Road marking crews lose hours to chalk, tape and string before they can paint. They need a road pre-marking robot: a small self-driving cart that follows coordinates from a design file and sprays thin guide lines for the crew to paint over. A maker of road marking equipment will sell it to contractors, who carry it in a van with their other machines.

It works outdoors on asphalt and concrete, in sun, dust and rain, and paint will be spilt on it. The liquid is a water-thin titanium dioxide paint. On long runs a dashed line is enough. The crews already own satellite base stations. Position and heading come from a dual-antenna receiver with two survey antennas (152 mm across, 5/8-11 UNC and TNC sockets). Their chargers give 29.4 V at 5 A, for 24 V lithium packs.

People work beside the machine, so anyone must be able to stop it by hand. If its controls fail or its battery is flat, one person must be able to push it off the road.

| Need | Target or limit |
|---|---|
| Yearly volume | 200 |
| Marking speed | 0.7 m/s |
| Travel between jobs, level road | at least 1.5 m/s |
| Error of the line | at most 10 mm |
| Marking on one charge | 10 h |
| Paint on board | 5 litres, taken as 6 kg |
| Dashed line from one fill | at least 3 km |
| Spray height above the road | adjustable, 40 to 120 mm |
| Antenna spacing at work | at least 900 mm |
| Size at work | 1450 x 750 x 800 mm |
| Length in the van | at most 1000 mm |
| Mass without paint | at most 32 kg |
| Slope, full of paint | 20 degrees |
| Emergency stop | paint off at once; standstill within 1 m on the level |
| Inward push by a cone or boot, low on its side | 30 N |

The designer's answer:

**What the road asks**

Empty, the working figure is 25 kg. A sum of the pieces comes nearer 29 kg, so I size for 29 + 6 = 35 kg, or 343 N. On 20 degrees the slope pulls with 343 x sin 20 = 117 N. In the positions below, x runs forward from the axle.

**1. Two driven wheels and one caster**

Steering is by the speed difference of two wheels 494 mm apart. Four fixed wheels would scrub in every turn. With a 500 mm wheelbase and friction of 0.7, that takes 343 x 0.7 x 0.25 = 60 N m of turning moment, or about 20 N m per side, and drags the cart off its line. A 200 mm caster in front follows freely. Downhill with a full can it carries about 155 N. With 42 mm trail that puts 6.5 N m on its stem, or about 150 N on each of two bearings 44 mm apart.

**2. Motors along the body, not across it**

- Need: 117 x 0.1635 / 2 = 9.6 N m per wheel on the slope.
- Given: 0.64 N m x 25 x 0.9 = 14.4 N m rated. The reducer allows 40 N m peak.
- Speed: 3000 / 25 = 120 rpm, or 2.05 m/s on a 327 mm tyre.

A straight 102 mm motor with even a 60 mm gearhead would reach to 64 mm from the middle, in the way of the 150 mm wide battery as it slides out to the rear. Right-angle reducers put the 200 W servos alongside the tub. Each reducer's own bearings carry the wheel: about 172 N when the caster lifts, and 515 N on a threefold bump, against 900 N allowed. The C45 hub is keyed. At 40 N m the key presses with 40 / 0.007 / (17 x 2) = 168 MPa.

**3. Keeping the caster on the ground**

The battery sits 102 mm ahead of the axle. Full, I estimate the mass centre at 119 mm ahead and 289 mm high. The caster then lifts at 9.81 x 119 / 289 = 4 m/s², or on a slope of 22 degrees. The drivers therefore ramp at 2.5 m/s², less uphill. Boom first, speed is held to 0.7 m/s. A rear support wheel would allow more, but it would catch on ramps. With 22 degrees so near 20, a sprung pair must go there to stop a fall backward. Its height and springs have to be worked out for ramps too, and the mass centre anew, as any weight added behind the axle lowers the 22.

**4. The nozzle beside the right wheel, on the axle line**

On the axle line, a turn doesn't swing the nozzle sideways. Under the middle, its 328 mm rail would stand in the battery's way out. At 349 mm out, the line lies about 73 mm clear of the tyre. A size 15 rail slides in a fixed carriage and moves the tip from 30 to 149 mm above the road. A knob with a brass pad clamps it.

**5. Antennas far apart, yet short in the van**

A crossbar with 900 mm spacing would be 1052 mm wide with its antennas, which is too wide. Fore and aft on a fixed boom, the antennas alone would span the same 1052 mm, too long for the van. The rear antenna therefore rides on a 585 mm rail with 404 mm of travel. Spacing at work is 1057 mm, 19 mm short of the stop, and the cart stows to 890 mm. If the antennas disagree by 5 mm, the nozzle shifts 349 x 5 / 1057 = 1.7 mm along the line and, measured from the front antenna, 509 x 5 / 1057 = 2.4 mm across it.

The boom loads its carriage with about 5 N m. A channel under the 3 mm hatch takes this.

**6. Thin paint at low flow**

Three kilometres take 71 minutes, so 5 litres allow 70 ml/min. Gravity gives only 0.045 bar. Through a nozzle that passes 180 ml/min at 3 bar, that is about 22 ml/min. A diaphragm pump with a bypass holds 3 bar, and a solenoid valve makes the dashes, open 39% of the time. An unbroken line would empty the can in 28 minutes, after 1.2 km.

**7. Wet and dry kept apart**

The tub has no vents. A bulkhead walls off the pump in a drained bay at the front. Electronics sit on a shelf above the battery and the bay. Foam seals the hatch, and a gasket the sides and top of the battery door, whose lower edge only laps the floor. Slotted skirts let air reach the tub's walls.

**8. Ten hours, and a stop that works without software**

Marking takes an estimated 42 W with the brakes held at half voltage and the pump at 15 V. A 24 V, 20 Ah pack gives 480 x 0.9 / 42 = 10.3 h. Either stop button cuts pump and valve and triggers the drivers' quick-stop inputs. A second later a timer relay drops the contactor and the holding brakes. From 2.05 m/s the cart stops in 2.05² / (2 x 2.5) = 0.84 m.

**9. A guard that hangs low**

The fender's shield carries the nozzle slide and ends 33 mm above the road. A 30 N push there, about the deck, gives 30 x 317 / 26 = 366 N where the fender's rib bears on the deck's flange. A stay leads this on to the tub.

**Making, at 200 a year**

- Body: 5052-H32 sheet, 1.5 to 5 mm, laser cut, folded, welded in jigs and powder coated; the shelf stays bare, and the rear antenna's lid is anodised. Sheet needs no press tools, folds tightly and welds well. Holes whose pattern spans bends or welds are oversize. Pressed-in nuts give threads in thin sheet.
- Drive pads and cradle: milled 6061-T6. Antenna posts, caster housing and beacon foot: turned 6061-T6.
- Hubs: turned and broached C45. Caster stem: turned 42CrMo4.
- Seals and battery pad: die cut.
- Bought: servos, reducers, drivers, wheels, caster fork, rails, can, pump, valve, battery, radios and switches.

**Cables and hoses**

- Motor, valve, lamp, stop-button and front antenna cables leave through four M25 glands. Their bores pass the plugs, and slit inserts then close round the cables.
- The rear antenna's cable has a loop for the boom's full stroke.
- A 15 mm silicone hose feeds the pump. 8 mm tube runs on to valve and nozzle.

**Assembly**

1. Press in nuts; weld and coat tub, deck, hatch and fender.
2. Fit pump and feed hose, then the drive units.
3. Lower in the loaded shelf; fit glands and rear panel; wire it.
4. Fit the caster housing, the deck with its skirts, then fork and caster wheel.
5. Bolt on the hatch with boom, beacon and stop buttons.
6. Add wheels, fender, nozzle slide and valve.
7. Push in the pressure tube, shut the chin door, and add can and antennas.
8. Slide in the battery, test the stop circuit and run water through.

**Service**

- The battery leaves through the rear door, the pump through the chin.
- The hatch comes off with the fender in place.
- The can slides back in its tray to uncouple. Its strainer comes out through the neck.

**Check against the brief**

Each "must" in this text is a change that the model below still lacks, and each holds up its release.

| Target | Verdict |
|---|---|
| 200 a year | met; only the soft seals and pad need simple cutting dies |
| 0.7 m/s marking | met; 41 of 120 rpm |
| 1.5 m/s travel | 2.05 m/s worked out caster first, but the earlier brakes may cost some of it, to be checked; boom first only 0.7 m/s |
| 10 mm error | likely missed at times: RTK positions commonly scatter by about 8 mm plus 1 mm per km from the base (one sigma), before heading, tilt and steering. The whole sum has to be worked out, and a more exact source of position must be agreed with the buyer and added, before the line is tested |
| 10 h | 10.3 h worked out, but missed on this battery once sensors guard both ends; to be tested |
| 5 litres, 6 kg | met, with a 5-litre can |
| 3 km a fill | only at 39% valve opening; to be tested |
| Spray height 40 to 120 mm | met, 30 to 149 mm |
| Antenna spacing 900 mm | met, 1057 mm |
| Size at work | met: 1294 mm at full boom, about 645 wide, 696 high |
| 1000 mm in the van | met, 890 mm |
| 32 kg | 25 to 29 kg on the estimates, which may leave only 3 kg for the rear pair, sensors, larger battery and brake lever; to be weighed with them |
| 20 degrees, full | missed downhill caster first: the driven wheels grip with (343 x cos 20 - 155) x 0.7 = 117 N, all taken by the slope, so it must go down steep slopes boom first. There, braking at 9.81 x (cos 20 x 119 / 289 - sin 20) = 0.4 m/s² already lifts the caster, so every stop relies on the sprung rear pair. Otherwise to be tested; only at a steady creep, as the caster lifts at an estimated 22 |
| Stop | 0.84 m worked out, to be tested; missed, with over 2 m, if a driver ignores its stop input until the brakes drop. The timer must drop them sooner, while the wheels still turn; the delay, and whether holding brakes stand this, have to be worked out, and it may cost top speed |
| 30 N push | only the load on the stay is worked out, 366 N; the bending of stay, rib and shield, which hangs about 15 mm from the tyre, has to follow; whole guard to be tested |
| Pushed by hand | with some charge left, a release switch opens the brakes, and the effort is to be tested; missed with a flat pack, as the brakes need current to open. A spring-back hand lever must open them too, which may take longer servos |
| Sun, dust, rain and spilt paint | to be tested; first the heat of the closed tub in full sun has to be worked out against what battery and electronics allow |
| The crews' chargers and base stations | the rear socket takes 29.4 V at 5 A behind a 7 A breaker, but the buyer has yet to name the chargers' plug. Corrections can come only by 4G or Wi-Fi; if the bases send by radio alone, a matching radio must be added |

Other trade-offs: the can and its tray hide the left stop button from the front right, so a second one stands there on the hatch, in series with the first. The can also hides some low sky from the front antenna. There is no bumper, so a sensor rated to protect people must stop the cart before contact, at either end. Such sensors take several watts and 10 hours leave only 480 x 0.9 / 10 - 42 = 1.2 W, so a larger battery must come with them.

design.py (build123d, millimetres) builds the pieces and their assembly, and ends with product, the parts list, where each made piece names the folder of its shop programs. Its other words: bodies: what moves as one, the first standing still; joins: how the copies of a body hold; joints: a tree, each at 0 in the pose drawn; after: joints that move first; holds_by: the pair that keeps a setting, or hand, or load; stops: copies that meet at the end of a range; couples: gears, screws, belts and cables; rolls: how it runs on the floor; cables: drawn only; order: each copy with the way it comes from, and how far; show: about six seconds of the product at work; along: threaded on before the wire is fixed; carries: the load of its use; yearly: how many are made in a year; spec: the ratings, loads, sizes and flows of such a product; drives: what moves each axis; tools: tool points with their payload; unit: two parts of one bought reducer or screw. Part 1 of 4:

FILE: design.py
"""Three-wheeled road pre-marking robot: x forward, y to the left, origin on the road under the axle."""
import functools
import math

from build123d import *


UP, DOWN, FORE, AFT, LEFT, RIGHT = (0, 0, 1), (0, 0, -1), (1, 0, 0), (-1, 0, 0), (0, 1, 0), (0, -1, 0)
SIDES = (-1, 1)  # right, left
BASE = (Align.CENTER, Align.CENTER, Align.MIN)

# ---- Shop standards
THIN, SHEET, PLATE, STOUT, SLAB = 1.5, 2, 3, 4, 5
BEND_R = {THIN: 1.5, SHEET: 2, PLATE: 4, STOUT: 5}
CLEAR = {3: 3.4, 4: 4.5, 5: 5.5, 6: 6.6, 8: 9}
LOOSE = {4: 5, 5: 6.5, 6: 7.5, 8: 10}  # holes whose pattern spans bends or welds
PITCH = {3: 0.5, 4: 0.7, 5: 0.8, 6: 1, 8: 1.25, 10: 1.5, 12: 1.75}
CLINCH = {4: (5.4, 7.9, 2), 5: (6.4, 8.7, 2), 6: (8.7, 11, 4)}  # hole, body, height
WASHER = {4: (4.3, 9, 0.8), 6: (6.4, 12, 1.6)}
SUNK_HEAD = {5: 11.2}
LEAD_IN = 0.5
TIGHT, TIGHT_PLASTIC, SQUEEZE = 0.012, 0.04, 0.4  # interference on the diameter: bearing seats, plastics, rubber
SLIP = 0.01  # play on the diameter of a bearing ring that is pushed home by hand
GROMMET, TUBE_GROMMET, LEAD_GROMMET = (25, 19), (16, 8), (16, 4)  # hole, bore
GLAND = (25, 24, 17, 29, 28, 10)  # thread (pitch 1.5), height, bore, flats, cap, neck
RIVET_NUT = (9, 16, 2, 12)  # M6: hole, flange, its height, length under it
G18, G12, UNC58, UNEF12 = (9.73, 0.907), (20.96, 1.814), (15.88, 2.309), (12.7, 0.907)  # G1/8, G1/2, 5/8-11 UNC and 1/2-28 UNEF: diameter, pitch

# ---- Drive axle; "W" is the distance from the middle of the robot
TYRE_R, TYRE_WIDTH, BEAD_R, WHEEL_W = 163.5, 57, 101.5, 247  # ETRTO 62-203
AXLE_Z = TYRE_R
FRAME, FRAME_PILOT, FRAME_PCD, DRIVE_SHAFT = 60, 50, 70, 14  # the 60 mm servo flange
REDUCER_W, RATIO, SERVO_X, SERVO_LENGTH = 156, 25, 145, 102
PILOT_HEIGHT, REAR_BOSS, OUTPUT_LENGTH, CLAMP_X, CLAMP_HOLE = 4, 40, 34, 131, 8
KEY, KEY_LENGTH, KEY_START, KEY_SEAT, KEYWAY_TO = 5, 22, 9, 4, 9.3  # DIN 6885
PAD_T, PAD_HOLE, PAD_LOBE, PAD_BORE, PAD_SINK = 12, 41, 9, REAR_BOSS + 0.1, (10, 6)
INPUT_KEY_X, BARREL = 128, 40  # the barrel holds the reducer's planetary stage and the output bearings, which carry the wheel
FACE_W = REDUCER_W + FRAME / 2 + BARREL
HUB_START, HUB_END, HUB_NECK, HUB_FLANGE, HUB_FLANGE_AT, HUB_FLANGE_T, HUB_PCD = 5, OUTPUT_LENGTH + 1, 28, 59, 17, 8, 44
RIM_WEB, END_WASHER = 6, (5.3, 25, 3)
RIM_AT = HUB_FLANGE_AT + HUB_FLANGE_T

# ---- Tub
TUB_HALF, TUB_REAR, TUB_FLOOR, TUB_CHIN, TUB_FRONT, TUB_SLOPE = 114, -90, 104, 226, 293, 60
TUB_LIP, TUB_LAND = 25, 4
TUB_IN = TUB_HALF - PLATE
TUB_KNEE = TUB_FLOOR + (TUB_FRONT - TUB_CHIN) * math.tan(math.radians(TUB_SLOPE))
FLOOR_Z = TUB_FLOOR + SHEET
LAMP_GLAND, MOTOR_GLAND = (20, 300), (215, 300)  # x, z
HANDLE_TAB = (313, 338, 142)  # bottom, top, tip
FRONT_GLAND_Z, REAR_PANEL_Z, PANEL_NECK, PANEL_DEPTH = 305, 290, 9, 32
PANEL = {"Charge fuse": (-96, 12), "Main fuse": (-72, 12), "Main switch": (-40, 22), "Logic fuse": (-8, 12), "Coax socket": (26, UNEF12[0]), "Release switch": (62, 12), "Charge socket": (90, 16)}  # y, thread
COAX_OUT, COAX_NECK, COAX_IN = 24, 10, 18  # the rear dish's TNC bulkhead socket
BREAKER, ISOLATOR, TOGGLE = (16, 30), (36, 36), (20, 30)  # width and height behind the panel
BATTERY, BATTERY_X, BATTERY_PLAY = (160, 150, 80), 102, 1.5  # well ahead of the axle, to keep the caster down
BATTERY_GRIP, BATTERY_SOCKET = (34, 100, 60), (-61, 64, 9)  # the handle's reach, width and height; the socket's y, height and reach
BATTERY_REAR = BATTERY_X - BATTERY[0] / 2
CAGE_REAR, CAGE_FOOT = 46, 12
CAGE_HALF = BATTERY[1] / 2 + BATTERY_PLAY + THIN
DOOR_HALF, DOOR_TOP, DOOR_LIP, DOORWAY_HALF, DOORWAY_TOP = 102, 232, 20, 78, 222
DOOR_SCREWS = [(s * 92, z) for z in (128, 212) for s in SIDES]
DOOR_GASKET, DOOR_R, DOORWAY_R = 1.5, 8, 5
DOOR_X = TUB_REAR - DOOR_GASKET
DOOR_PAD, DOOR_PAD_R, DOOR_PAD_Z = (80, 40, 12), 6, 132  # the battery squeezes it by a third
PUSHER_HALF, PUSHER_TOP_HALF, PUSHER_FOOT, PUSHER_X = 60, 48, 75, BATTERY_REAR - DOOR_PAD[2] * 2 / 3
BULKHEAD_X, BULKHEAD_TOP, LEAD_HOLE = 190, 212, (215, 70)  # it walls the pump off from battery and electronics
PUMP_AT, PUMP_AXIS, PUMP_FOOT = Vector(BULKHEAD_X, -54, 170), 25, 8
PUMP_INLET, PUMP_OUTLET, PUMP_BARB = Vector(31, -24, -48), Vector(14, 24, -28), (8, 25)  # from the pump's origin
PUMP_FEET = [(y, s * 25) for y in (44, 74) for s in SIDES]
INLET_PORT, OUTLET_PORT = PUMP_AT + PUMP_INLET, PUMP_AT + PUMP_OUTLET
CHIN_DOOR, CHIN_OPENING, CHIN_NOTCH = (-108, 108, 3, 128), (-90, 90, 9, 118), (24, 38)  # across and up the chin
CHIN_SCREWS = [(s * 99, up) for up in (24, 104) for s in SIDES]
DRAINS, DRAIN = [(206, y) for y in (-60, 0, 60)], 16

# ---- Electronics shelf
SHELF_Z, SHELF_REAR, SHELF_FRONT, SHELF_PLAY, LEDGE, LEDGE_HOLE = 236, -84, 284, 2, 20, 12
SHELF_SCREW_X = (-75, 141, 275)
SHELF_SCREWS = [(x, s * (TUB_IN - LEDGE_HOLE)) for s in SIDES for x in SHELF_SCREW_X]
SHELF_WASHER = (4.3, 12, 1.6)  # DIN 7349; it covers the wide hole wherever the screw stands in it
SHELF_GROMMETS = [(-66, -68), (135, 20)]
BOARD, BOARD_CORNER, BOARD_AT, BOARD_INSET, STANDOFF = (90, 110, 1.6), 3, (84, -49), 5, 8
BOARD_HOLES = [(a * (BOARD[0] / 2 - BOARD_INSET), b * (BOARD[1] / 2 - BOARD_INSET)) for a in SIDES for b in SIDES]
BOARD_PLUGS = {"supply": (-35, -30), "stop": (-36, -19), "second stop": (20, -47), "release": (-36, -5), "timer": (-36, 11), "coil": (-36, 24.5), "beacon": (-36, 36), "receiver": (-18, 47), "computer": (2, 47), "remote": (22, 47),
               "pump": (36, 36), "valve": (36, 24), "left brake": (36, 10), "right brake": (36, -5), "left driver": (36, -20), "right driver": (36, -35)}
BOXES = {"driver": (112, 72, 34), "receiver": (64, 84, 26), "computer": (76, 56, 26), "remote": (36, 28, 16), "contactor": (42, 30, 34), "fuse": (36, 18, 22), "timer": (36, 18, 26), "bar": (48, 18, 14)}
BOX_PLACES = [("driver", 210, -62), ("driver", 210, 62), ("receiver", -12, 42), ("computer", 80, 70), ("remote", 215, 0), ("contactor", 2, -55), ("fuse", -14, -86), ("timer", 80, 24), ("bar", 0, -20)]
EAR, EAR_T = 6, 2
BOX_SCREWS = [(x + a * (BOXES[kind][0] / 2 + EAR), y) for kind, x, y in BOX_PLACES for a in SIDES]

# ---- Deck, skirts and hatch
DECK_Z, DECK_REAR, DECK_HALF, KINK_X, NOSE_X, NOSE_HALF, DECK_FLANGE = 350, -100, 180, 350, 575, 80, 38
TUB_TOP = DECK_Z - SHEET
TAPER = math.degrees(math.atan2(DECK_HALF - NOSE_HALF, NOSE_X - KINK_X))
DECK_SCREWS = [*((x, s * 128) for s in SIDES for x in (-30, 121, 272)), (307, 0)]
OPENING, OPENING_NOTCH = (-54, 280, 106), (-84, 58)
SPLICE, SPLICE_Z = 25, (316, 345)
ANGLE_HALF, ANGLE_LEGS = 76.5, (26, 34)
HOSE_HOLE, HOSE_HOLE_D = (453, -96), 25
SKIRT_TOP, SKIRT_BOTTOM, SKIRT_REAR, SKIRT_NOSE, SKIRT_RISE, SKIRT_SWEEP = 343, 220, -94, 238, 20.2, 110
SKIRT_SCREW_Z, SKIRT_SCREWS, NOSE_SKIRT_SCREWS = 324, (-20, 75, 211), (38, 212)
SLOT, SLOT_TOP, SLOT_PITCH, NOSE_SLOT_TOP, NOSE_SLOT_PITCH = 5, 299, 15, 294, 16
SLOTS = [[(162, 235), (278, 343)], [(187, 325)]]  # even rows, odd rows
NOSE_SLOTS = [[(8, 29)], [(8, 70)], [(8, 53), (66, 112)], [(8, 48), (64, 100), (115, 155)], [(8, 57), (70, 123), (141, 196)]]
HATCH_SEAL = (5.5, 3)  # against rain and spilt paint; the flanges of the rivet nuts leave 2 of the foam's 3 mm
HATCH_UNDER, HATCH_NOTCH = DECK_Z + RIVET_NUT[2], (98, -149)  # the notch passes the fender's foot
HATCH_Z, HATCH_REAR, HATCH_HALF, HATCH_R, HATCH_REAR_R, HATCH_PEEP = HATCH_UNDER + PLATE, -90, 179, 55, 25, 14
HATCH_BOLTS = [*((x, s * 88) for x in (-70, 339) for s in SIDES), *((x, s * 166) for x in (121, 173) for s in SIDES), (12, 166), (86, 166)]  # the last two flank the beacon
GIRDER, GIRDER_HALF, GIRDER_DEPTH = (-80, 274), 28, (24, 13)
HANDLE_Z, HANDLE_D, HANDLE_OUT, FRONT_HANDLE, REAR_HANDLE = 328, 16, 44, 140, 256

# ---- Nose and caster
SWIVEL_X, TRAIL, CASTER_R, CASTER_HALF = 509, 42, 100, 22
NOSE_SCREWS = [(368, s * 93) for s in SIDES]
NOSE_BOLTS = [(SWIVEL_X, s * 46) for s in SIDES]
NOSE_PLATE_Z, NOSE_PLATE_REAR, NOSE_WINDOW, NOSE_RIM = TUB_TOP - SLAB, 356, (382, 468), 20
ARM_BEND, ARM_TIP, ARM_HALF, ARM_DEPTH = 310, 540, 64, (66, 22)  # the side plates reach on under the nose plate
STEM_BEARING, THRUST_BEARING, STEM_SPAN, WHEEL_BEARING, WHEEL_SPAN = (12, 28, 8), (12, 32, 10), 35, (8, 22, 7), 30  # 6001 above, 6201 below, and 608
SOCKET_FLANGE, SOCKET_FLANGE_T, SOCKET_D, SOCKET_LENGTH, SOCKET_SPIGOT, SOCKET_PCD, SOCKET_SEAT = 59, 12, 40, 70, 34, 48, 11
SOCKET_GROOVE, SOCKET_RELIEF = (33.7, 1.3), 0.5  # DIN 472 groove; the bore is so much wider beside each seat
STEM_TOP_Z = NOSE_PLATE_Z - SOCKET_SEAT
STEM_LOW_Z = STEM_TOP_Z - STEM_BEARING[2] - STEM_SPAN - THRUST_BEARING[2]
FORK_TOP, FORK_IN, FORK_OUT, FORK_SEAT = 238, 26, 33, 30
STEM_COLLAR, STEM_COLLAR_H, STEM_NECK, STEM_FOOT, STEM_THREAD, TOMMY = 24, 22, 16, 18, 14, 4
STEM_RELIEF, STEM_FOOT_RELIEF, STEM_TOMMY, STEM_CENTRE = (7.8, 2.5), (9.4, 3), (6, 14), 2.6

# ---- Riser, tray and can
RISER_REAR, RISER_FRONT, RISER_HALF, RISER_TOP_HALF, RISER_FOOT = -14, 308, 97, 88, 14
RISER_WINDOWS, RISER_WINDOW, RISER_WINDOW_Z = (68, 229), (130, 47), 394
TRAY_Z, TRAY_X, TRAY, TRAY_NOTCH = 442, 150, (341, 202, 41), (46, 460)
CAN, CAN_X, CAN_WALL, CAN_SHOULDER, CAN_VALLEY, CAN_NECK_X, CAN_NECK_D = (302, 172, 137), 162, 1.5, 112, 76, 95, 96
CAN_WAIST, CAN_GROOVE, CAN_BLEND, CAN_SEAM = 53, (-41, 37, 30), 4, 0.4  # the grooves end at these x, and at this y beside the tap
CAN_GRIP, CAN_GRIP_AT, CAN_RIDGE = (25, 135), (-122, 0, CAN[2] - 14), (24, 24, 121)  # the grip's diameter and length; the ridge's start, half width and top
CAN_HANDLE = 21  # hollow inside the grip: as the can fills, the air of both humps leaves by it and the ridge to the neck
CAN_Z, TAP_Z = TRAY_Z + THIN, 489
TAP_X, TAP_BALL, TAP_LENGTH, TAP_RING, COUPLING_LENGTH, PAINT_BORE = CAN_X + CAN[0] / 2, 30, 61, 4, 60, 10
TAP_GASKET = (21, 25, 5)  # the ring round it leaves 4 of its 5 mm
STRAINER, STRAINER_Z = (34, 5, 8), CAN_Z + CAN_WALL + 2  # diameter, bell and socket; it comes out through the neck for washing
PICK_UP_X, PICK_UP_Z, PICK_UP_BORE = 268, STRAINER_Z + STRAINER[1], 7
BUFFERS = [(s * 50, 472) for s in SIDES]  # they keep the coupling off the front dish; to uncouple, the can is slid back in its tray
HOSE_D, TUBE_D, TUBE_BORE = 15, 8, 5

# ---- Fender, nozzle slide and valve
FENDER_Z, FENDER_Y, FENDER_REAR, FENDER_FRONT, FENDER_FOOT, FENDER_STEP = 370, -294, -48, 92, -152, -181
FENDER_JOG = 80  # the slope of the step
FENDER_BOLTS = [(x, -163) for x in (-34, 78)]
RIB_WEB, RIB_SPAN, RIB_LEG, RIB_TAB, RIB_BOLT = 333, (-215, -270), (296, 5), (312, 345, -80), (-68, SKIRT_SCREW_Z)  # the rib arches over the tyre
STAY_Z, STAY_HOLE = (302, 341), 16
SHIELD_BOTTOM, SHIELD_REAR, SHIELD_FRONT, SHIELD_R = 33, -164, 160, (45, 55)
DIAMOND, DIAMOND_X, DIAMOND_Y, DIAMOND_PITCH = (21, 13), 20, -203, 22
VALVE_BOLTS = [(77, y) for y in (-224, -257)]
VALVE_PLATE, VALVE_X, VALVE_Y, VALVE_Z, VALVE_HALF = (64, 162, -275, -205), 98, -237, 332, 13
ELBOW_RISE, ELBOW_LEG, ELBOW_SOCKET = 20, 23, 8
RAIL, RAIL_PITCH, RAIL_HEIGHT, CARRIAGE, CARRIAGE_HOLES, CARRIAGE_TAP = 15, 60, 28, (34, 61, 23.7), 26, 5  # HGH15
NOZZLE_RAIL, NOZZLE_RAIL_Z, NOZZLE_CARRIAGE_Z, NOZZLE_STOP_Z = 328, 121, 299, 338
NOZZLE_RAIL_HOLE, TAB_HOLES, FOOT_HOLES = 128, (428, 442), (132, 146)
RAIL_FACE_Y = FENDER_Y - RAIL_HEIGHT
TAB, TAB_Z, TAB_T = (33, 52), 418, SLAB
FOOT_Z, FOOT_WIDTH, FOOT_TOP, NOZZLE_Y, NOZZLE_TIP_Z, NOZZLE_PORT, NOZZLE_BOSS = 112, 19, 154, -349, 35, 10, 22
NOZZLE_LEAN = 30  # of its elbow, toward the shield
GUIDE_LENGTH, GUIDE_HEIGHT, GUIDE_TAB = 66, 39, 28
CLAMP_PLATE, CLAMP_PLATE_HOLE, BOOM_PLATE_HALF = 76, 13, 21
KNOB_STUD, KNOB_SPIGOT, THRUST_PAD = 12, (4, 2), (12, 2.5)  # the pad meets the rail while the knob is still 3.5 off the tab
KNOB_FREE, KNOB_OUT = 270, 540  # degrees from tight: the pad is off the rail; it meets the nut
NOZZLE_GUIDE = dict(half=22, foot=47, bolts=(36, 24), reach=43)
BOOM_GUIDE = dict(half=29, foot=62, bolts=(46, 16), reach=52)

# ---- Boom, antennas and beacon
BOOM_LENGTH, BOOM_REAR, BOOM_CARRIAGE_X, BOOM_HOLE, BOOM_STOPS = 585, -578, -57, -523, (-4, -476)
BOOM_TOP = HATCH_Z + RAIL_HEIGHT  # the boom is level
CRADLE_X, CRADLE, CRADLE_WALL, CRADLE_FLOOR, CRADLE_R = -548, (74, 58, 36), 7, 9, 22
CRADLE_SCREWS = (-563, BOOM_HOLE)
LID_SCREWS = [(a * 27, b * (CRADLE[1] - CRADLE_WALL) / 2) for a in SIDES for b in SIDES]
LID_LOOP, LID_TAP = 26, 9
POST_Z, POST_D, POST_LENGTH, POST_STUD, POST_TAP = 398, 19.5, 72, 15, 16
POST_RELIEF, POST_TOMMY = (12.8, 4), 30
BRACKET_HALF, BRACKET_FOOT, BRACKET_LENGTH = 28, 62, 60
DISH_Z, DISH_R, DISH_RIM, DISH_HEIGHT, DISH_PLUG, DISH_SCREW_PCD = POST_Z + POST_LENGTH, 76, 38, 65, 41, 126
WHIPS, WHIP_DISC = [(557, -65), (554, 68), (499, 86)], (34, THIN)
BEACON_AT, BEACON_TUBE, BEACON_SEAT, BEACON_Z, BEACON_GRIP = (49, 154), (25, 2), 5, 593, 16
BEACON_FOOT, BEACON_FOOT_H, BEACON_STUD, BEACON_BORE = 38, 27, 14, 8
BEACON_THREAD, BEACON_RELIEF, BEACON_PIN_Z, BEACON_GROOVE, BEACON_BOSS = (16, 1.5), (13.8, 2.5), 6, (23.4, 6), 24
STOP_AT, STOP_HOLE, DECK_PASS = [(-20, 154), (300, -154)], 22.3, 32  # the can hides the first from the front right


# ---- Sketches and features that many pieces share

def unit(degrees):
    return Vector(math.cos(math.radians(degrees)), math.sin(math.radians(degrees)))


def circle_of(diameter, count=4, start=45):
    return [tuple(unit(start + 360 * k / count) * (diameter / 2))[:2] for k in range(count)]


def at(point, way=UP, across=None):
    """A place whose z axis points along way."""
    return Location(Plane(origin=point, x_dir=across or (LEFT if abs(way[0]) > 0.99 else None if 0 < abs(way[0]) else FORE), z_dir=way))


def outline(*corners):
    """A polygon; a corner (x, y, r) is rounded."""
    points = [c[:2] for c in corners]
    area = sum(a[0] * b[1] - b[0] * a[1] for a, b in zip(points, points[1:] + points[:1]))
    with BuildSketch() as sketch:
        Polygon(*(points if area > 0 else points[::-1]), align=None)
        for corner in corners:
            if len(corner) > 2 and corner[2]:
                fillet(sketch.vertices().sort_by_distance((*corner[:2], 0))[0], corner[2])
    return sketch.sketch


def panel(x0, x1, y0, y1, r=0):
    return outline((x0, y0, r), (x1, y0, r), (x1, y1, r), (x0, y1, r))


def folded(points, t):
    """The section of a folded sheet: one face runs through the points, and the metal lies to their left."""
    points, r = [Vector(p) for p in points], BEND_R[t]
    normals = [Vector(0, 0, 1).cross(b - a).normalized() for a, b in zip(points, points[1:])]
    near, far = [], []
    for p, n, m in zip(points, normals[:1] + normals, normals + normals[-1:]):
        turn, q = n.cross(m).Z, p + (n + m) * (t / (1 + n.dot(m)))
        radii = (0, 0) if abs(turn) < 1e-6 else (r + t, r) if turn > 0 else (r, r + t)
        near.append((p.X, p.Y, radii[0]))
        far.append((q.X, q.Y, radii[1]))
    return outline(*near, *far[::-1])


def hat(half, height, foot, t, top_half=None):
    """A top-hat section that stands on y = 0; half and height are outside sizes."""
    top = top_half or half
    return folded([(foot, t), (half, t), (top, height), (-top, height), (-half, t), (-foot, t)], t)


def flange(start, end, top, depth, t, way=-1):
    """Folds a flange down (or up, way = 1) from the edge start to end of a flat sheet that lies to its left."""
    start, edge, out = Vector(*start, top), Vector(end) - Vector(start), BEND_R[t] + t
    plane = Plane(origin=start, x_dir=edge.cross(Vector(0, 0, 1)), z_dir=-edge)
    points = [(out, -depth), (out, 0), (-1, 0)] if way < 0 else [(-1, 0), (out, 0), (out, depth)]
    extrude(plane * folded(points, t), amount=edge.length, dir=edge)


def holes(plane, points, diameter, depth):
    """Round holes that reach depth to each side of the plane."""
    with BuildSketch(plane) as sketch:
        with Locations(*points):
            Circle(diameter / 2)
    extrude(sketch.sketch, amount=depth, both=True, mode=Mode.SUBTRACT)


def tapped(plane, points, size, depth):
    """Blind threads under the plane, drilled three pitches deeper."""
    holes(plane.offset(-depth / 2), points, size, depth / 2)
    holes(plane.offset(-depth), points, round(size - PITCH[size] + 0.01, 1), 3 * PITCH[size])


def spin(*profile, mode=Mode.ADD):
    """Revolves a profile of (radius, z) corners about z."""
    revolve(Plane.XZ * outline(*profile), Axis.Z, mode=mode)


def rod(place, diameter, length, mode=Mode.ADD):
    with Locations(place):
        Cylinder(diameter / 2, length, align=BASE, mode=mode)


def hexagon(z, flats, height, mode=Mode.ADD):
    with BuildSketch(Plane.XY.offset(z)) as sketch:
        RegularPolygon(flats / 2, 6, major_radius=False)
    extrude(sketch.sketch, amount=height, mode=mode)


def block(x0, x1, y0, y1, z0, z1, r=0, mode=Mode.ADD):
    extrude(Plane.XY.offset(z0) * panel(x0, x1, y0, y1, r), amount=z1 - z0, mode=mode)


def make_ring(bore, outside, height):
    with BuildPart() as piece:
        spin((bore / 2, 0), (outside / 2, 0), (outside / 2, height), (bore / 2, height))
    return piece.part


# ---- Tub

SLANT = Plane(origin=(TUB_CHIN, 0, TUB_FLOOR), x_dir=LEFT, z_dir=(unit(TUB_SLOPE).Y, 0, -unit(TUB_SLOPE).X))
OUTLET_X, OUTLET_Z = OUTLET_PORT.X, OUTLET_PORT.Z - ELBOW_RISE
PAD_HOLES = [(a * PAD_HOLE, b * PAD_HOLE) for a in SIDES for b in SIDES]


def make_belly_pan():
    with BuildPart() as piece:
        section = folded([(TUB_REAR, TUB_TOP - 1), (TUB_REAR, TUB_FLOOR), (TUB_CHIN, TUB_FLOOR), (TUB_FRONT, TUB_KNEE), (TUB_FRONT, TUB_TOP - SHEET), (TUB_FRONT + TUB_LIP, TUB_TOP - SHEET)], SHEET)
        extrude(Plane.XZ * section, amount=TUB_IN, both=True)
        floor, rear = Plane.XY.offset(TUB_FLOOR), Plane.YZ.offset(TUB_REAR)
        extrude(rear * outline((-DOORWAY_HALF, TUB_FLOOR - 1), (DOORWAY_HALF, TUB_FLOOR - 1), (DOORWAY_HALF, DOORWAY_TOP, DOORWAY_R), (-DOORWAY_HALF, DOORWAY_TOP, DOORWAY_R)), amount=8, both=True, mode=Mode.SUBTRACT)
        holes(rear, DOOR_SCREWS, CLINCH[5][0], 3)
        for y, neck in PANEL.values():
            holes(rear, [(y, REAR_PANEL_Z)], neck + 0.3, 3)
        holes(floor, DRAINS, DRAIN, 3)
        extrude(SLANT * panel(*CHIN_OPENING, 6), amount=3, both=True, mode=Mode.SUBTRACT)
        holes(SLANT, CHIN_SCREWS, CLINCH[5][0], 3)
        holes(Plane.YZ.offset(TUB_FRONT), [(0, FRONT_GLAND_Z)], GLAND[0] + 0.3, 3)
        holes(Plane.XY.offset(TUB_TOP), DECK_SCREWS[-1:], CLINCH[5][0], 3)
    return piece.part


def make_chin_door():
    """The pump comes out through the opening behind it; the notch lets the door off while the hose stays on."""
    with BuildPart() as piece:
        extrude(panel(*CHIN_DOOR, 6), amount=THIN)
        holes(Plane.XY, CHIN_SCREWS, CLEAR[5], 3)
        with BuildSketch():
            with Locations((INLET_PORT.Y, 0)):
                SlotOverall(2 * CHIN_NOTCH[1], CHIN_NOTCH[0], rotation=90)
        extrude(amount=THIN, mode=Mode.SUBTRACT)
    return piece.part


def make_bulkhead():
    """Wall and roof of the wet bay; the roof ends on the chin."""
    chin = TUB_CHIN + (BULKHEAD_TOP - THIN - TUB_FLOOR) / math.tan(math.radians(TUB_SLOPE)) - SHEET / unit(TUB_SLOPE).Y
    with BuildPart() as piece:
        extrude(Plane.XZ * folded([(BULKHEAD_X, FLOOR_Z), (BULKHEAD_X, BULKHEAD_TOP - THIN), (chin, BULKHEAD_TOP - THIN)], THIN), amount=TUB_IN, both=True)
        holes(Plane.YZ.offset(BULKHEAD_X), [(PUMP_AT.Y + y, PUMP_AT.Z + z) for y, z in PUMP_FEET], CLINCH[4][0], 2)
        holes(Plane.XY.offset(BULKHEAD_TOP), [LEAD_HOLE], LEAD_GROMMET[0], 2)
    return piece.part


def nose_arm(root):
    top, bend = NOSE_PLATE_Z, ARM_BEND
    with BuildPart() as arm:
        extrude(Plane.XY.offset(top) * folded([(root, -TUB_HALF), (bend, -TUB_HALF), (ARM_TIP, -ARM_HALF)], PLATE), amount=-ARM_DEPTH[0], dir=UP)
        side = outline((root, top - ARM_DEPTH[0]), (bend + 14, top - ARM_DEPTH[0], 40), (ARM_TIP + 1, top - ARM_DEPTH[1]), (ARM_TIP + 1, top), (bend + 30, top), (bend + 14, top - 6), (root, top - 6))
        extrude(Plane.XZ * side, amount=TUB_HALF, mode=Mode.INTERSECT)
    return arm.part


def side_plate(glands, tubes):
    """As it stands on the right, with holes for these glands and tubes."""
    rear, front, bottom, shift = TUB_REAR - TUB_LAND, TUB_FRONT + TUB_LAND, TUB_FLOOR - TUB_LAND, TUB_LAND * math.tan(math.radians(TUB_SLOPE / 2))
    wall = Plane.XZ.offset(TUB_HALF)
    with BuildPart() as piece:
        extrude(Plane.YZ.offset(rear) * folded([(-TUB_IN, bottom), (-TUB_IN, TUB_TOP), (-TUB_HALF - TUB_LIP, TUB_TOP)], PLATE), amount=front - rear)
        edge = outline((rear, bottom, 6), (TUB_CHIN + shift, bottom, 8), (front, TUB_KNEE - 1, 8), (front, DECK_Z), (rear, DECK_Z))
        extrude(wall * edge, amount=2 * TUB_LIP, both=True, mode=Mode.INTERSECT)
        add(nose_arm(front))
        (low, high, tip), back = HANDLE_TAB, DECK_REAR + SHEET
        root = back + PLATE + BEND_R[PLATE]
        extrude(wall * panel(rear - 1, root, low - PLATE, high + PLATE), amount=4, both=True, mode=Mode.SUBTRACT)
        extrude(Plane.XY.offset(low) * folded([(root + 1, -TUB_IN), (back, -TUB_IN), (back, -tip)], PLATE), amount=high - low, dir=UP)
        holes(Plane.YZ.offset(back), [(-REAR_HANDLE / 2, HANDLE_Z)], LOOSE[6], 4)
        holes(wall, [(x, AXLE_Z + z) for x, z in PAD_HOLES], CLINCH[6][0], 4)
        holes(wall, glands, GLAND[0] + 0.3, 4)
        for tube in tubes:
            holes(wall, [tube], TUBE_GROMMET[0], 4)
        holes(Plane.XY.offset(TUB_TOP), DECK_SCREWS[:3], CLINCH[5][0], 4)
    return piece.part


def make_right_side_plate():
    return side_plate([MOTOR_GLAND], [(OUTLET_X, OUTLET_Z)])


def make_left_side_plate():
    return mirror(side_plate([MOTOR_GLAND, LAMP_GLAND], []), Plane.XZ)


def make_battery_cage():
    height, front, out = BATTERY[2] + BATTERY_PLAY + THIN, BATTERY_X + BATTERY[0] / 2 - BEND_R[THIN], BEND_R[THIN] + THIN
    with BuildPart() as piece:
        extrude(Plane.YZ.offset(CAGE_REAR) * hat(CAGE_HALF, height, CAGE_HALF + CAGE_FOOT, THIN), amount=front - CAGE_REAR)
        flange((front, out + 2 - CAGE_HALF), (front, CAGE_HALF - out - 2), height, height - 30, THIN)
        block(CAGE_REAR + 20, front - 20, 24 - CAGE_HALF, CAGE_HALF - 24, height - 3, height + 1, 10, Mode.SUBTRACT)
    return piece.part


def make_battery_door():
    with BuildPart() as piece:
        extrude(Plane.XZ * folded([(DOOR_LIP, TUB_FLOOR), (0, TUB_FLOOR), (0, DOOR_TOP)], SHEET), amount=DOOR_HALF, both=True)
        extrude(Plane.YZ * outline((-DOOR_HALF, 0), (DOOR_HALF, 0), (DOOR_HALF, DOOR_TOP, DOOR_R), (-DOOR_HALF, DOOR_TOP, DOOR_R)), amount=2 * DOOR_LIP, both=True, mode=Mode.INTERSECT)
        holes(Plane.YZ, DOOR_SCREWS, CLEAR[5], 3)
    return piece.part


def gasket_corners():
    """The door's gasket runs up one side of the doorway, over it and down the other."""
    low = TUB_FLOOR + SHEET + BEND_R[SHEET]
    right = [(DOORWAY_HALF, DOORWAY_TOP, DOORWAY_R), (DOORWAY_HALF, low, 2), (DOOR_HALF, low, 2), (DOOR_HALF, DOOR_TOP, DOOR_R)]
    return right + [(-y, z, r) for y, z, r in right[::-1]]


def make_door_gasket():
    with BuildPart() as piece:
        extrude(outline(*gasket_corners()), amount=DOOR_GASKET)
        holes(Plane.XY, DOOR_SCREWS, LOOSE[5], DOOR_GASKET)
    return piece.part


def make_door_pusher():
    """A top hat on the door, which carries the pad up to the battery."""
    with BuildPart() as piece:
        extrude(Plane.XZ * hat(PUSHER_HALF, PUSHER_X - DOOR_X, PUSHER_FOOT, THIN, PUSHER_TOP_HALF), amount=DOOR_PAD[1] / 2, both=True)
    return piece.part


def make_door_pad():
    with BuildPart() as piece:
        with BuildSketch():
            RectangleRounded(*DOOR_PAD[:2], DOOR_PAD_R)
        extrude(amount=DOOR_PAD[2])
    return piece.part


def make_shelf_ledge():
    """Origin in its outer corner. Both legs have the holes, so that it fits either side; those on the wall take plug welds."""
    with BuildPart() as piece:
        extrude(Plane.YZ.offset(SHELF_REAR) * folded([(LEDGE, 0), (0, 0), (0, -LEDGE)], THIN), amount=SHELF_FRONT - SHELF_REAR)
        holes(Plane.XY, [(x, LEDGE_HOLE) for x in SHELF_SCREW_X], CLINCH[4][0], 2)
        holes(Plane.XZ, [(x, -LEDGE_HOLE) for x in SHELF_SCREW_X], CLINCH[4][0], 2)
    return piece.part


def make_shelf():
    with BuildPart() as piece:
        block(SHELF_REAR, SHELF_FRONT, SHELF_PLAY - TUB_IN, TUB_IN - SHELF_PLAY, -SHEET, 0, 4)
        holes(Plane.XY, SHELF_SCREWS, LOOSE[5], 3)
        holes(Plane.XY, BOX_SCREWS, CLINCH[4][0], 3)
        holes(Plane.XY, SHELF_GROMMETS, GROMMET[0], 3)
        holes(Plane.XY, [(BOARD_AT[0] + x, BOARD_AT[1] + y) for x, y in BOARD_HOLES], 4.2, 3)
    return piece.part


def make_controller_board():
    with BuildPart() as piece:
        with BuildSketch():
            RectangleRounded(*BOARD[:2], BOARD_CORNER)
            with Locations(*BOARD_HOLES):
                Circle(1.6, mode=Mode.SUBTRACT)
        extrude(amount=BOARD[2])
    return piece.part


# ---- Deck, skirts, hatch, riser and tray

def nose_face(side, inset=0):
    """The slanted face of the nose, seen from outside on the right; its origin lies on the road under the kink."""
    along = unit(-side * TAPER)
    return Plane(origin=(KINK_X - inset * math.tan(math.radians(TAPER / 2)), side * (DECK_HALF - inset), 0), x_dir=along, z_dir=along.cross(Vector(UP)))


def opening(margin=0):
    """The corners of the deck's opening under the hatch, or of an outline that much wider all round."""
    (x0, x1, half), (notch_x, notch) = OPENING, OPENING_NOTCH
    right = [(notch_x - margin, -notch - margin, 5 + margin), (x0 - margin, -notch - margin, 8 - margin), (x0 - margin, -half - margin, 12 + margin), (x1 + margin, -half - margin, 12 + margin)]
    return right + [(x, -y, r) for x, y, r in right[::-1]]


def make_deck():
    out, kink = BEND_R[SHEET] + SHEET, math.tan(math.radians(TAPER / 2))
    right = [(DECK_REAR + out, out - DECK_HALF), (KINK_X - out * kink, out - DECK_HALF), (NOSE_X - out, out * math.tan(math.radians(45 - TAPER / 2)) - NOSE_HALF)]
    corners = [Vector(p) for p in right + [(x, -y) for x, y in right[::-1]]]
    edges = [(a + (b - a).normalized(), b - (b - a).normalized()) for a, b in zip(corners, corners[1:] + corners[:1])]
    with BuildPart() as piece:
        extrude(outline(*((p.X, p.Y) for edge in edges for p in edge)), amount=-SHEET)
        for k, (a, b) in enumerate(edges):
            flange((a.X, a.Y), (b.X, b.Y), 0, DECK_FLANGE, SHEET)
            # each flange runs on to within a hair of the next; the corners are welded shut and dressed
            before, after = (0.85 + BEND_R[SHEET] * math.tan(math.radians((b - a).get_angle(d - c) / 2)) for c, d in (edges[k - 1], edges[(k + 1) % len(edges)]))
            wall = Plane(origin=a, x_dir=b - a, z_dir=(b - a).cross(Vector(UP))).offset(BEND_R[SHEET])
            extrude(wall * panel(-before, (b - a).length + after, -DECK_FLANGE, -out - 0.5), amount=SHEET)
        extrude(outline(*opening()), amount=3, both=True, mode=Mode.SUBTRACT)
        holes(Plane.XY, HATCH_BOLTS, RIVET_NUT[0], 3)
        holes(Plane.XY, FENDER_BOLTS, CLINCH[6][0], 3)
        holes(Plane.XZ.offset(DECK_HALF), [(RIB_BOLT[0], RIB_BOLT[1] - DECK_Z)], LOOSE[6], 3)
        holes(Plane.XY, DECK_SCREWS + NOSE_SCREWS, LOOSE[5], 3)
        holes(Plane.XY, NOSE_BOLTS, LOOSE[8], 3)
        holes(Plane.XY, [HOSE_HOLE], HOSE_HOLE_D, 3)
        holes(Plane.XY, [BEACON_AT, *STOP_AT], DECK_PASS, 3)
        holes(Plane.XZ, [(x, SKIRT_SCREW_Z - DECK_Z) for x in SKIRT_SCREWS], LOOSE[5], DECK_HALF + 1)
        for side in SIDES:
            holes(nose_face(side), [(s, SKIRT_SCREW_Z - DECK_Z) for s in NOSE_SKIRT_SCREWS], LOOSE[5], 3)
        for x, span in ((NOSE_X, FRONT_HANDLE), (DECK_REAR, REAR_HANDLE)):
            holes(Plane.YZ.offset(x), [(s * span / 2, HANDLE_Z - DECK_Z) for s in SIDES], CLEAR[6], 3)
    return piece.part


def make_corner_splice():
    """Ties the deck's flanges together at the kink; origin in their inside corner, at half its height."""
    with BuildPart() as piece:
        extrude(folded([(-SPLICE, 0), (0, 0), tuple(unit(TAPER) * SPLICE)[:2]], SHEET), amount=(SPLICE_Z[1] - SPLICE_Z[0]) / 2, both=True)
    return piece.part


def make_handle_angle():
    """Backs the deck's front flange behind the handle; origin in the deck's inside corner."""
    with BuildPart() as piece:
        extrude(Plane.XZ * folded([(0, -ANGLE_LEGS[1]), (0, 0), (-ANGLE_LEGS[0], 0)], PLATE), amount=ANGLE_HALF, both=True)
        holes(Plane.YZ, [(s * FRONT_HANDLE / 2, HANDLE_Z - TUB_TOP) for s in SIDES], CLEAR[6], 4)
    return piece.part


def make_hatch_seal():
    with BuildPart() as piece:
        extrude(outline(*opening(HATCH_SEAL[0])), amount=HATCH_SEAL[1])
        extrude(outline(*opening()), amount=HATCH_SEAL[1], mode=Mode.SUBTRACT)
    return piece.part


def skirt(bolts):
    """As it hangs on the right, with holes for these bolts."""
    side, nose, rise = Plane.XZ.offset(DECK_HALF - SHEET), nose_face(-1, SHEET), math.tan(math.radians(SKIRT_RISE))
    kink, tip, lead = nose.origin, nose.from_local_coords((SKIRT_NOSE, 0, 0)), SHEET * math.tan(math.radians(TAPER / 2))
    with BuildPart() as piece:
        extrude(Plane.XY.offset(SKIRT_BOTTOM) * folded([(SKIRT_REAR, kink.Y), (kink.X, kink.Y), (tip.X, tip.Y)], THIN), amount=SKIRT_TOP - SKIRT_BOTTOM)
        start, length = kink.X + 2, (tip.X - kink.X) * 1.1
        hem = outline((SKIRT_REAR, SKIRT_BOTTOM, 10), (start, SKIRT_BOTTOM, SKIRT_SWEEP), (start + length, SKIRT_BOTTOM + length * rise / unit(TAPER).X), (start + length, DECK_Z), (SKIRT_REAR, DECK_Z))
        extrude(Plane.XZ * hem, amount=DECK_HALF, mode=Mode.INTERSECT)
        for face, x in ((side, kink.X), (nose, 0)):  # room for the corner splice
            extrude(face * panel(x - SPLICE - 2, x + SPLICE + 2, SPLICE_Z[0] - 2, DECK_Z), amount=3, both=True, mode=Mode.SUBTRACT)
        with BuildSketch(side):
            for row in range(5):
                for x0, x1 in SLOTS[row % 2]:
                    with Locations(((x0 + x1) / 2, SLOT_TOP - row * SLOT_PITCH)):
                        SlotOverall(x1 - x0, SLOT)
        extrude(amount=2, both=True, mode=Mode.SUBTRACT)
        with BuildSketch(nose):
            for row, slots in enumerate(NOSE_SLOTS):
                for s0, s1 in slots:
                    with Locations(((s0 + s1) / 2, NOSE_SLOT_TOP - row * NOSE_SLOT_PITCH + (s0 + s1) / 2 * rise)):
                        SlotOverall((s1 - s0) / unit(SKIRT_RISE).X, SLOT, rotation=SKIRT_RISE)
        extrude(amount=2, both=True, mode=Mode.SUBTRACT)
        holes(side, [(x, SKIRT_SCREW_Z) for x in SKIRT_SCREWS], CLINCH[5][0], 2)
        holes(nose, [(s - lead, SKIRT_SCREW_Z) for s in NOSE_SKIRT_SCREWS], CLINCH[5][0], 2)
        for bolt in bolts:
            holes(side, [bolt], LOOSE[6], 2)
    return piece.part


def make_right_skirt():
    return skirt([RIB_BOLT])


def make_left_skirt():
    return mirror(skirt([]), Plane.XZ)


def guide_bolts(guide):
    return [(a * guide["bolts"][0], b * guide["bolts"][1]) for a in SIDES for b in SIDES]


CARRIAGE_SCREWS = [(a * CARRIAGE_HOLES / 2, b * CARRIAGE_HOLES / 2) for a in SIDES for b in SIDES]


def make_hatch():
    x, y = HATCH_NOTCH
    with BuildPart() as piece:
        extrude(outline((HATCH_REAR, y, 8), (x, y, 3), (x, -HATCH_HALF, 3), (KINK_X, -HATCH_HALF, HATCH_R), (KINK_X, HATCH_HALF, HATCH_R), (HATCH_REAR, HATCH_HALF, HATCH_REAR_R)), amount=PLATE)
        holes(Plane.XY, HATCH_BOLTS, LOOSE[6], 4)
        holes(Plane.XY, DECK_SCREWS, HATCH_PEEP, 4)
        holes(Plane.XY, [(BOOM_CARRIAGE_X + x, y) for y, x in guide_bolts(BOOM_GUIDE)], CLINCH[6][0], 4)
        holes(Plane.XY, [(BOOM_CARRIAGE_X + x, y) for y, x in CARRIAGE_SCREWS], CLEAR[4], 4)
        holes(Plane.XY, [BEACON_AT], 16.5, 4)
        holes(Plane.XY, STOP_AT, STOP_HOLE, 4)
    return piece.part


def make_boom_girder():
    """A channel under the hatch that takes the boom's moment from its carriage."""
    (rear, front), half, (deep, shallow) = GIRDER, GIRDER_HALF, GIRDER_DEPTH
    with BuildPart() as piece:
        extrude(Plane.YZ.offset(rear) * folded([(half, -deep), (half, 0), (-half, 0), (-half, -deep)], SHEET), amount=front - rear)
        extrude(Plane.XZ * outline((rear, 0), (rear, -deep, 4), (0, -deep), (front, -shallow, 4), (front, 0)), amount=half, both=True, mode=Mode.INTERSECT)
        holes(Plane.XY, [(BOOM_CARRIAGE_X + x, y) for y, x in CARRIAGE_SCREWS], LOOSE[4], 3)
    return piece.part


def make_riser():
    height = TRAY_Z - HATCH_Z
    with BuildPart() as piece:
        extrude(Plane.YZ.offset(RISER_REAR) * hat(RISER_HALF, height, RISER_HALF + RISER_FOOT, SHEET, RISER_TOP_HALF), amount=RISER_FRONT - RISER_REAR)
        for side in SIDES:
            slope = Vector(0, side * (RISER_TOP_HALF - RISER_HALF), height - SHEET)
            with BuildSketch(Plane(origin=(0, side * RISER_HALF, SHEET), x_dir=FORE, z_dir=Vector(FORE).cross(slope))):
                with Locations(*((x, RISER_WINDOW_Z - HATCH_Z - SHEET) for x in RISER_WINDOWS)):
                    SlotOverall(*RISER_WINDOW)
            extrude(amount=3, both=True, mode=Mode.SUBTRACT)
        for x in RISER_WINDOWS:  # the tray is welded along these openings
            block(x - 55, x + 55, -55, 55, height - 3, height + 1, 15, Mode.SUBTRACT)
    return piece.part


def make_tray():
    out = BEND_R[THIN] + THIN
    x, y, (notch, notch_z) = TRAY[0] / 2 - out, TRAY[1] / 2 - out, TRAY_NOTCH
    with BuildPart() as piece:
        block(-x, x, -y, y, 0, THIN)
        for a, b in (((-x, -y), (x, -y)), ((x, -y), (x, y)), ((x, y), (-x, y)), ((-x, y), (-x, -y))):
            flange(a, b, 0, TRAY[2], THIN, 1)
        for side in SIDES:  # the walls run on past the bends and close the corners
            block(-x - 2.5, x + 2.5, *sorted((side * TRAY[1] / 2, side * (TRAY[1] / 2 - THIN))), out + 2, TRAY[2])
            block(*sorted((side * TRAY[0] / 2, side * (TRAY[0] / 2 - THIN))), -y - 1, y + 1, out + 2, TRAY[2])
        with BuildSketch(Plane.YZ.offset(TRAY[0] / 2)):
            with Locations((0, notch_z - TRAY_Z + notch)):
                SlotOverall(2 * notch, notch, rotation=90)
        extrude(amount=3, both=True, mode=Mode.SUBTRACT)
    return piece.part


# ---- Nose

def make_nose_plate():
    def taper(ends, margin, r):
        """Follows the outer faces of the two arms."""
        half = [(x - SWIVEL_X, TUB_HALF + (ARM_HALF - TUB_HALF) * (x - ARM_BEND) / (ARM_TIP - ARM_BEND) + margin, r) for x in ends]
        return outline(*half, *((x, -y, r) for x, y, r in half[::-1]))

    with BuildPart() as piece:
        extrude(taper((NOSE_PLATE_REAR, ARM_TIP + 4), 3, 3), amount=SLAB)
        extrude(taper(NOSE_WINDOW, -NOSE_RIM, 20), amount=SLAB, both=True, mode=Mode.SUBTRACT)
        holes(Plane.XY, [(0, 0)], SOCKET_SPIGOT + 0.3, 6)
        holes(Plane.XY, [(0, y) for _, y in NOSE_BOLTS], CLEAR[8], 6)
        holes(Plane.XY, [(x - SWIVEL_X, y) for x, y in NOSE_SCREWS], 5, 6)
        with Locations(*((*p, SLAB) for p in circle_of(SOCKET_PCD))):
            CounterSinkHole(CLEAR[5] / 2, SUNK_HEAD[5] / 2, counter_sink_angle=90)
    return piece.part


def make_antenna_bracket():
    with BuildPart() as piece:
        extrude(Plane.YZ * hat(BRACKET_HALF, POST_Z - DECK_Z, BRACKET_FOOT, PLATE), amount=BRACKET_LENGTH / 2, both=True)
        block(-BRACKET_LENGTH / 2, BRACKET_LENGTH / 2, -BRACKET_FOOT, BRACKET_FOOT, 0, POST_Z, 6, Mode.INTERSECT)
        holes(Plane.XY, [(0, 0), *((0, y) for _, y in NOSE_BOLTS)], CLEAR[8], POST_Z)
    return piece.part


def make_antenna_post():
    r, stud, top, neck, run = POST_D / 2, UNC58[0] / 2, POST_LENGTH + POST_STUD, POST_RELIEF[0] / 2, POST_LENGTH + POST_RELIEF[1]
    with BuildPart() as piece:  # the stud is the surveyor's 5/8-11 UNC
        spin((0, 0), (r - LEAD_IN, 0), (r, LEAD_IN), (r, POST_LENGTH), (neck, POST_LENGTH), (neck, run), (stud, run), (stud, top - 1.5), (stud - 1.5, top), (0, top))
        tapped(Plane.XY.rotated((180, 0, 0)), [(0, 0)], 8, POST_TAP)
        holes(Plane.XZ, [(0, POST_TOMMY)], TOMMY, POST_D)
    return piece.part


def make_whip_disc():
    with BuildPart() as piece:
        Cylinder(WHIP_DISC[0] / 2, WHIP_DISC[1], align=BASE)
    return piece.part


def make_caster_housing():
    """Each bearing goes in from its own end, and is tight only in its seat; the lower one takes the thrust. The deck shuts the top."""
    flange_r, r, spigot, c = SOCKET_FLANGE / 2, SOCKET_D / 2, SOCKET_SPIGOT / 2, LEAD_IN
    (upper, free), (lower, mouth) = (((bearing[1] - TIGHT) / 2, (bearing[1] + SOCKET_RELIEF) / 2) for bearing in (STEM_BEARING, THRUST_BEARING))
    clip, seat = STEM_LOW_Z - NOSE_PLATE_Z, -SOCKET_SEAT - STEM_BEARING[2]
    with BuildPart() as piece:
        spin((mouth + c, -SOCKET_LENGTH), (r - c, -SOCKET_LENGTH), (r, c - SOCKET_LENGTH), (r, -SOCKET_FLANGE_T), (flange_r, -SOCKET_FLANGE_T), (flange_r, 0), (spigot, 0), (spigot, 4 - c), (spigot - c, 4),
             (free, 4), (free, 1 - SOCKET_SEAT), (upper, -SOCKET_SEAT), (upper, seat - 1), (free, seat - 2), (free, clip + THRUST_BEARING[2]), (lower, clip + THRUST_BEARING[2]), (lower, clip + 1), (mouth, clip),
             (mouth, c - SOCKET_LENGTH))
        rod(at((0, 0, clip), DOWN), *SOCKET_GROOVE, mode=Mode.SUBTRACT)
        holes(Plane.XY, circle_of(SOCKET_PCD), 5, SOCKET_FLANGE_T)
    return piece.part


def make_caster_stem():
    seat, low, high, c = (STEM_BEARING[0] - SLIP) / 2, STEM_LOW_Z - FORK_TOP, STEM_TOP_Z - FORK_TOP - 1, LEAD_IN
    collar, end, (neck, run), (foot_neck, foot_run) = STEM_COLLAR / 2, high + 1 + STEM_THREAD, STEM_RELIEF, STEM_FOOT_RELIEF
    with BuildPart() as piece:  # M12 into the fork, M10 for the nut
        spin((0, -STEM_FOOT), (4.8, -STEM_FOOT), (6, 1.2 - STEM_FOOT), (6, -foot_run), (foot_neck / 2, -foot_run), (foot_neck / 2, 0), (collar - c, 0), (collar, c), (collar, STEM_COLLAR_H),
             (STEM_NECK / 2, STEM_COLLAR_H), (STEM_NECK / 2, low), (seat, low), (seat, high - c), (seat - c, high), (neck / 2, high), (neck / 2, high + run), (5, high + run), (5, end - 1), (4, end),
             (STEM_CENTRE * math.tan(math.radians(30)), end), (0, end - STEM_CENTRE))
        holes(Plane.YZ, [(0, STEM_TOMMY[1])], STEM_TOMMY[0], STEM_COLLAR)
    return piece.part


SPACERS = {"stem": (12.2, 15.5, STEM_SPAN), "wheel": (8.2, 11.5, WHEEL_SPAN)}


def make_stem_spacer():
    return make_ring(*SPACERS["stem"])


def make_wheel_spacer():
    return make_ring(*SPACERS["wheel"])


def make_caster_fork():
    """Origin on the road under the swivel axis."""
    with BuildPart() as piece:
        extrude(Plane.XZ * outline((TRAIL - 10, 82, 12), (TRAIL + 21, 82, 17), (TRAIL + 13, 226), (-22, 226), (-27, 200, 14), (TRAIL - 21, 138, 90)), amount=FORK_OUT, both=True)
        extrude(Plane.YZ * outline((-FORK_OUT, 80), (FORK_OUT, 80), (FORK_OUT, 219, 31), (-FORK_OUT, 219, 31)), amount=80, both=True, mode=Mode.INTERSECT)
        for z, x, long, wide in ((204, 12, 38, 27), (218, 7, 31, 20), (228, 1, 20, 16.5), (FORK_TOP, 0, 15, 14.5)):
            with BuildSketch(Plane.XY.offset(z)):
                with Locations((x, 0)):
                    Ellipse(long, wide)
        loft()
        extrude(Plane.YZ * outline((-FORK_IN, 70), (FORK_IN, 70), (FORK_IN, 210, 24), (-FORK_IN, 210, 24)), amount=90, both=True, mode=Mode.SUBTRACT)
        for side in SIDES:
            rod(at((TRAIL, side * FORK_IN, CASTER_R), (0, -side, 0)), 12, FORK_IN - WHEEL_SPAN / 2 - WHEEL_BEARING[2])
            rod(at((TRAIL, side * FORK_SEAT, CASTER_R), (0, side, 0)), 20, 5, Mode.SUBTRACT)
            with BuildSketch(Plane.XZ.offset(-side * FORK_OUT)):  # the scoop in each leg
                with Locations((TRAIL - 14, 160)):
                    Ellipse(34, 7, rotation=116)
            extrude(amount=1.5, both=True, mode=Mode.SUBTRACT)
        holes(Plane.XZ, [(TRAIL, CASTER_R)], 8.2, FORK_OUT)
        holes(Plane.XY.offset(FORK_TOP), [(0, 0)], 12, STEM_FOOT + 3)
    return piece.part


CASTER_RIM = 68

def make_caster_tyre():
    with BuildPart() as piece:
        spin((CASTER_RIM, -17), (82, -CASTER_HALF - 1, 12), (CASTER_R, -CASTER_HALF + 3, 15), (CASTER_R, CASTER_HALF - 3, 15), (82, CASTER_HALF + 1, 12), (CASTER_RIM, 17))
        for r, z in ((CASTER_R, 4), (CASTER_R - 1.4, 11), (84, CASTER_HALF), (77, CASTER_HALF - 1.2)):
            for side in SIDES:
                spin((r - 1, side * z - 1), (r + 1, side * z - 1), (r + 1, side * z + 1), (r - 1, side * z + 1), mode=Mode.SUBTRACT)
        for side in SIDES:
            with BuildSketch(Plane.XY.offset(side * 16.5)):
                with PolarLocations(94.5, 30):
                    Rectangle(12, 1.4, rotation=35)
            extrude(amount=side * 6, mode=Mode.SUBTRACT, clean=False)
    return piece.part


def make_caster_rim():
    seat, end, bore = WHEEL_SPAN / 2, WHEEL_SPAN / 2 + WHEEL_BEARING[2], (WHEEL_BEARING[1] - TIGHT_PLASTIC) / 2
    half = [(8, 0), (8, seat), (bore, seat), (bore, end), (16, end), (19, 2), (51, 2), (54, 16), (CASTER_RIM - 2, 19), (CASTER_RIM, 17), (CASTER_RIM, 0)]
    with BuildPart() as piece:
        spin(*half[1:-1], *((r, -z) for r, z in half[-2:0:-1]))
        with BuildSketch():  # swept ribs
            with PolarLocations(0, 5, start_angle=12):
                add(outline((15, -3), (36, -4, 30), (51, -17), (54, 8), (36, 9, 30), (15, 5)))
        extrude(amount=13, both=True)
    return piece.part


# ---- Drive

FRAME_HOLES = circle_of(FRAME_PCD)


def make_drive_pad():
    reach = PAD_HOLE + PAD_LOBE
    with BuildPart() as piece:
        with BuildSketch() as sketch:
            RectangleRounded(2 * reach, 2 * reach, PAD_LOBE)
            with PolarLocations(reach, 4):
                RectangleRounded(2 * (reach - FRAME / 2 - 4), 56, 10, mode=Mode.SUBTRACT)
            Circle(PAD_BORE / 2, mode=Mode.SUBTRACT)
        extrude(amount=PAD_T)
        holes(Plane.XY, PAD_HOLES, CLEAR[6], PAD_T)
        holes(Plane.XY, FRAME_HOLES, CLEAR[5], PAD_T)
        holes(Plane.XY, FRAME_HOLES, *PAD_SINK)
    return piece.part


def make_reducer_housing():
    """z along the output shaft, x along the input, origin where they cross."""
    half, corner = FRAME / 2, 3
    with BuildPart() as piece:
        block(-half, half, -half, half, -half, half, corner)
        rod(at((half, 0, 0), FORE), FRAME - 2, SERVO_X - half - 10)
        for x in (half + 22, half + 58):
            rod(at((x, 0, 0), FORE), FRAME, 14)
        extrude(Plane.YZ.offset(SERVO_X) * panel(-half, half, -half, half, corner), amount=-23)
        rod(at((0, 0, half)), FRAME - 2, BARREL)
        rod(at((0, 0, half + BARREL)), FRAME_PILOT, PILOT_HEIGHT)
        rod(at((0, 0, -half), DOWN), REAR_BOSS, 3)
        rod(at((0, 0, -20)), 17.2, FRAME + BARREL, Mode.SUBTRACT)
        block(-18, 18, -18, 18, -18, 18, mode=Mode.SUBTRACT)
        rod(at((0, 0, 0), FORE), 12.2, SERVO_X, Mode.SUBTRACT)
        rod(at((SERVO_X, 0, 0), AFT), 34, 38, Mode.SUBTRACT)
        rod(at((SERVO_X, 0, 0), AFT), FRAME_PILOT, 3.5, Mode.SUBTRACT)
        holes(Plane.XZ, [(CLAMP_X, 0)], CLAMP_HOLE, half)  # for the key of the input's screw
        holes(Plane.XY.offset(-half), FRAME_HOLES, 5, 13)
        holes(Plane.YZ.offset(SERVO_X), FRAME_HOLES, 4, 12)
    return piece.part


def make_reducer_input():
    with BuildPart() as piece:
        revolve(outline((10, 0), (10, 9.8), (16, 15.8), (16, 6), (SERVO_X - 36, 6), (SERVO_X - 36, 0)), Axis.X)
        rod(at((SERVO_X - 36, 0, 0), FORE), 28, 30)
        rod(at((SERVO_X - 31, 0, 0), FORE), DRIVE_SHAFT, 30, Mode.SUBTRACT)
        block(SERVO_X - 31, SERVO_X, -KEY / 2, KEY / 2, -KEYWAY_TO, 0, mode=Mode.SUBTRACT)
        rod(at((CLAMP_X, 0, 0), DOWN), 5, 15, Mode.SUBTRACT)  # the set screw bears on the key
    return piece.part


def key_outline(length=KEY_LENGTH):
    with BuildSketch() as sketch:
        SlotOverall(length, KEY, rotation=90)
    return sketch.sketch


def make_reducer_output():
    face = FRAME / 2 + BARREL
    shoulder, top = face + HUB_START, face + OUTPUT_LENGTH
    with BuildPart() as piece:
        spin((0, -19.8), (8.5, -19.8), (8.5, 10), (9.8, 10), (15.8, 16), (8.5, 16), (8.5, shoulder), (DRIVE_SHAFT / 2, shoulder), (DRIVE_SHAFT / 2, top - LEAD_IN), (DRIVE_SHAFT / 2 - LEAD_IN, top), (0, top))
        extrude(Plane.YZ.offset(KEY_SEAT) * Pos(0, face + KEY_START + KEY_LENGTH / 2) * key_outline(), amount=KEY, mode=Mode.SUBTRACT)
        holes(Plane.XY.offset(top), [(0, 0)], 5, 13)
    return piece.part


def make_key():
    with BuildPart() as piece:
        extrude(Plane.YZ * key_outline(), amount=KEY)
    return piece.part


CASE_SCREWS = [*(at((SERVO_LENGTH, y, z), FORE) for y, z in circle_of(55)), *(at((SERVO_LENGTH - 6, s * 20, FRAME / 2)) for s in SIDES),
               *(at((SERVO_LENGTH - 16, s * FRAME / 2, 17), (0, s, 0)) for s in SIDES), at((67, 0, FRAME / 2 + 13))]  # on the end cap and the power connector


def make_case_screw():
    with BuildPart() as piece:
        spin((0, 0), (2.4, 0), (2.4, 1.6, 1), (0, 1.6))
        with Locations((0, 0, 1.6)):
            Box(2.6, 0.6, 2, mode=Mode.SUBTRACT)
            Box(0.6, 2.6, 2, mode=Mode.SUBTRACT)
    return piece.part


def make_servo_case():
    """Flange face at x = 0, connectors toward +z."""
    half, cap = FRAME / 2, SERVO_LENGTH - 21
    with BuildPart() as piece:
        extrude(Plane.YZ * panel(-half, half, -half, half, 3), amount=8)
        for x0, x1, size in ((8, 20, FRAME), (20, cap - 14, FRAME - 2), (cap - 14, cap - 1, FRAME), (cap - 1, cap, FRAME - 2), (cap, SERVO_LENGTH, FRAME)):
            with BuildSketch(Plane.YZ.offset(x0)):
                RectangleRounded(size, size, 2)
                with PolarLocations(FRAME_PCD / 2 + 6, 4, start_angle=45):
                    SlotOverall(20, 8.4, mode=Mode.SUBTRACT)
            extrude(amount=x1 - x0)
        rod(at((0, 0, 0), AFT), FRAME_PILOT, 3)
        rod(at((-3, 0, 0), FORE), DRIVE_SHAFT + 0.2, cap, Mode.SUBTRACT)
        rod(at((19, 0, 0), FORE), 28, 34, Mode.SUBTRACT)
        holes(Plane.YZ, FRAME_HOLES, CLEAR[4], 8)
        block(44, 76, -13, 13, half - 1, half + 5, 3)  # power connector
        block(46, 73, -9, 9, half + 5, half + 13, 2)
        rod(at((cap + 10, 0, half)), 15, 7)  # encoder gland
        with Locations(*((cap + 10 + dx, dy, half) for dx, dy in ((0, 13), (0, -13)))):
            Cylinder(2.2, 1.5, align=BASE)
    return piece.part


def make_servo_rotor():
    with BuildPart() as piece:
        rod(at((-30, 0, 0), FORE), DRIVE_SHAFT, SERVO_LENGTH + 5.8)
        rod(at((21, 0, 0), FORE), 27, 30)  # the magnets
        extrude(Plane((INPUT_KEY_X - SERVO_X, 0, -KEY_SEAT), LEFT, DOWN) * key_outline(), amount=KEY, mode=Mode.SUBTRACT)
    return piece.part
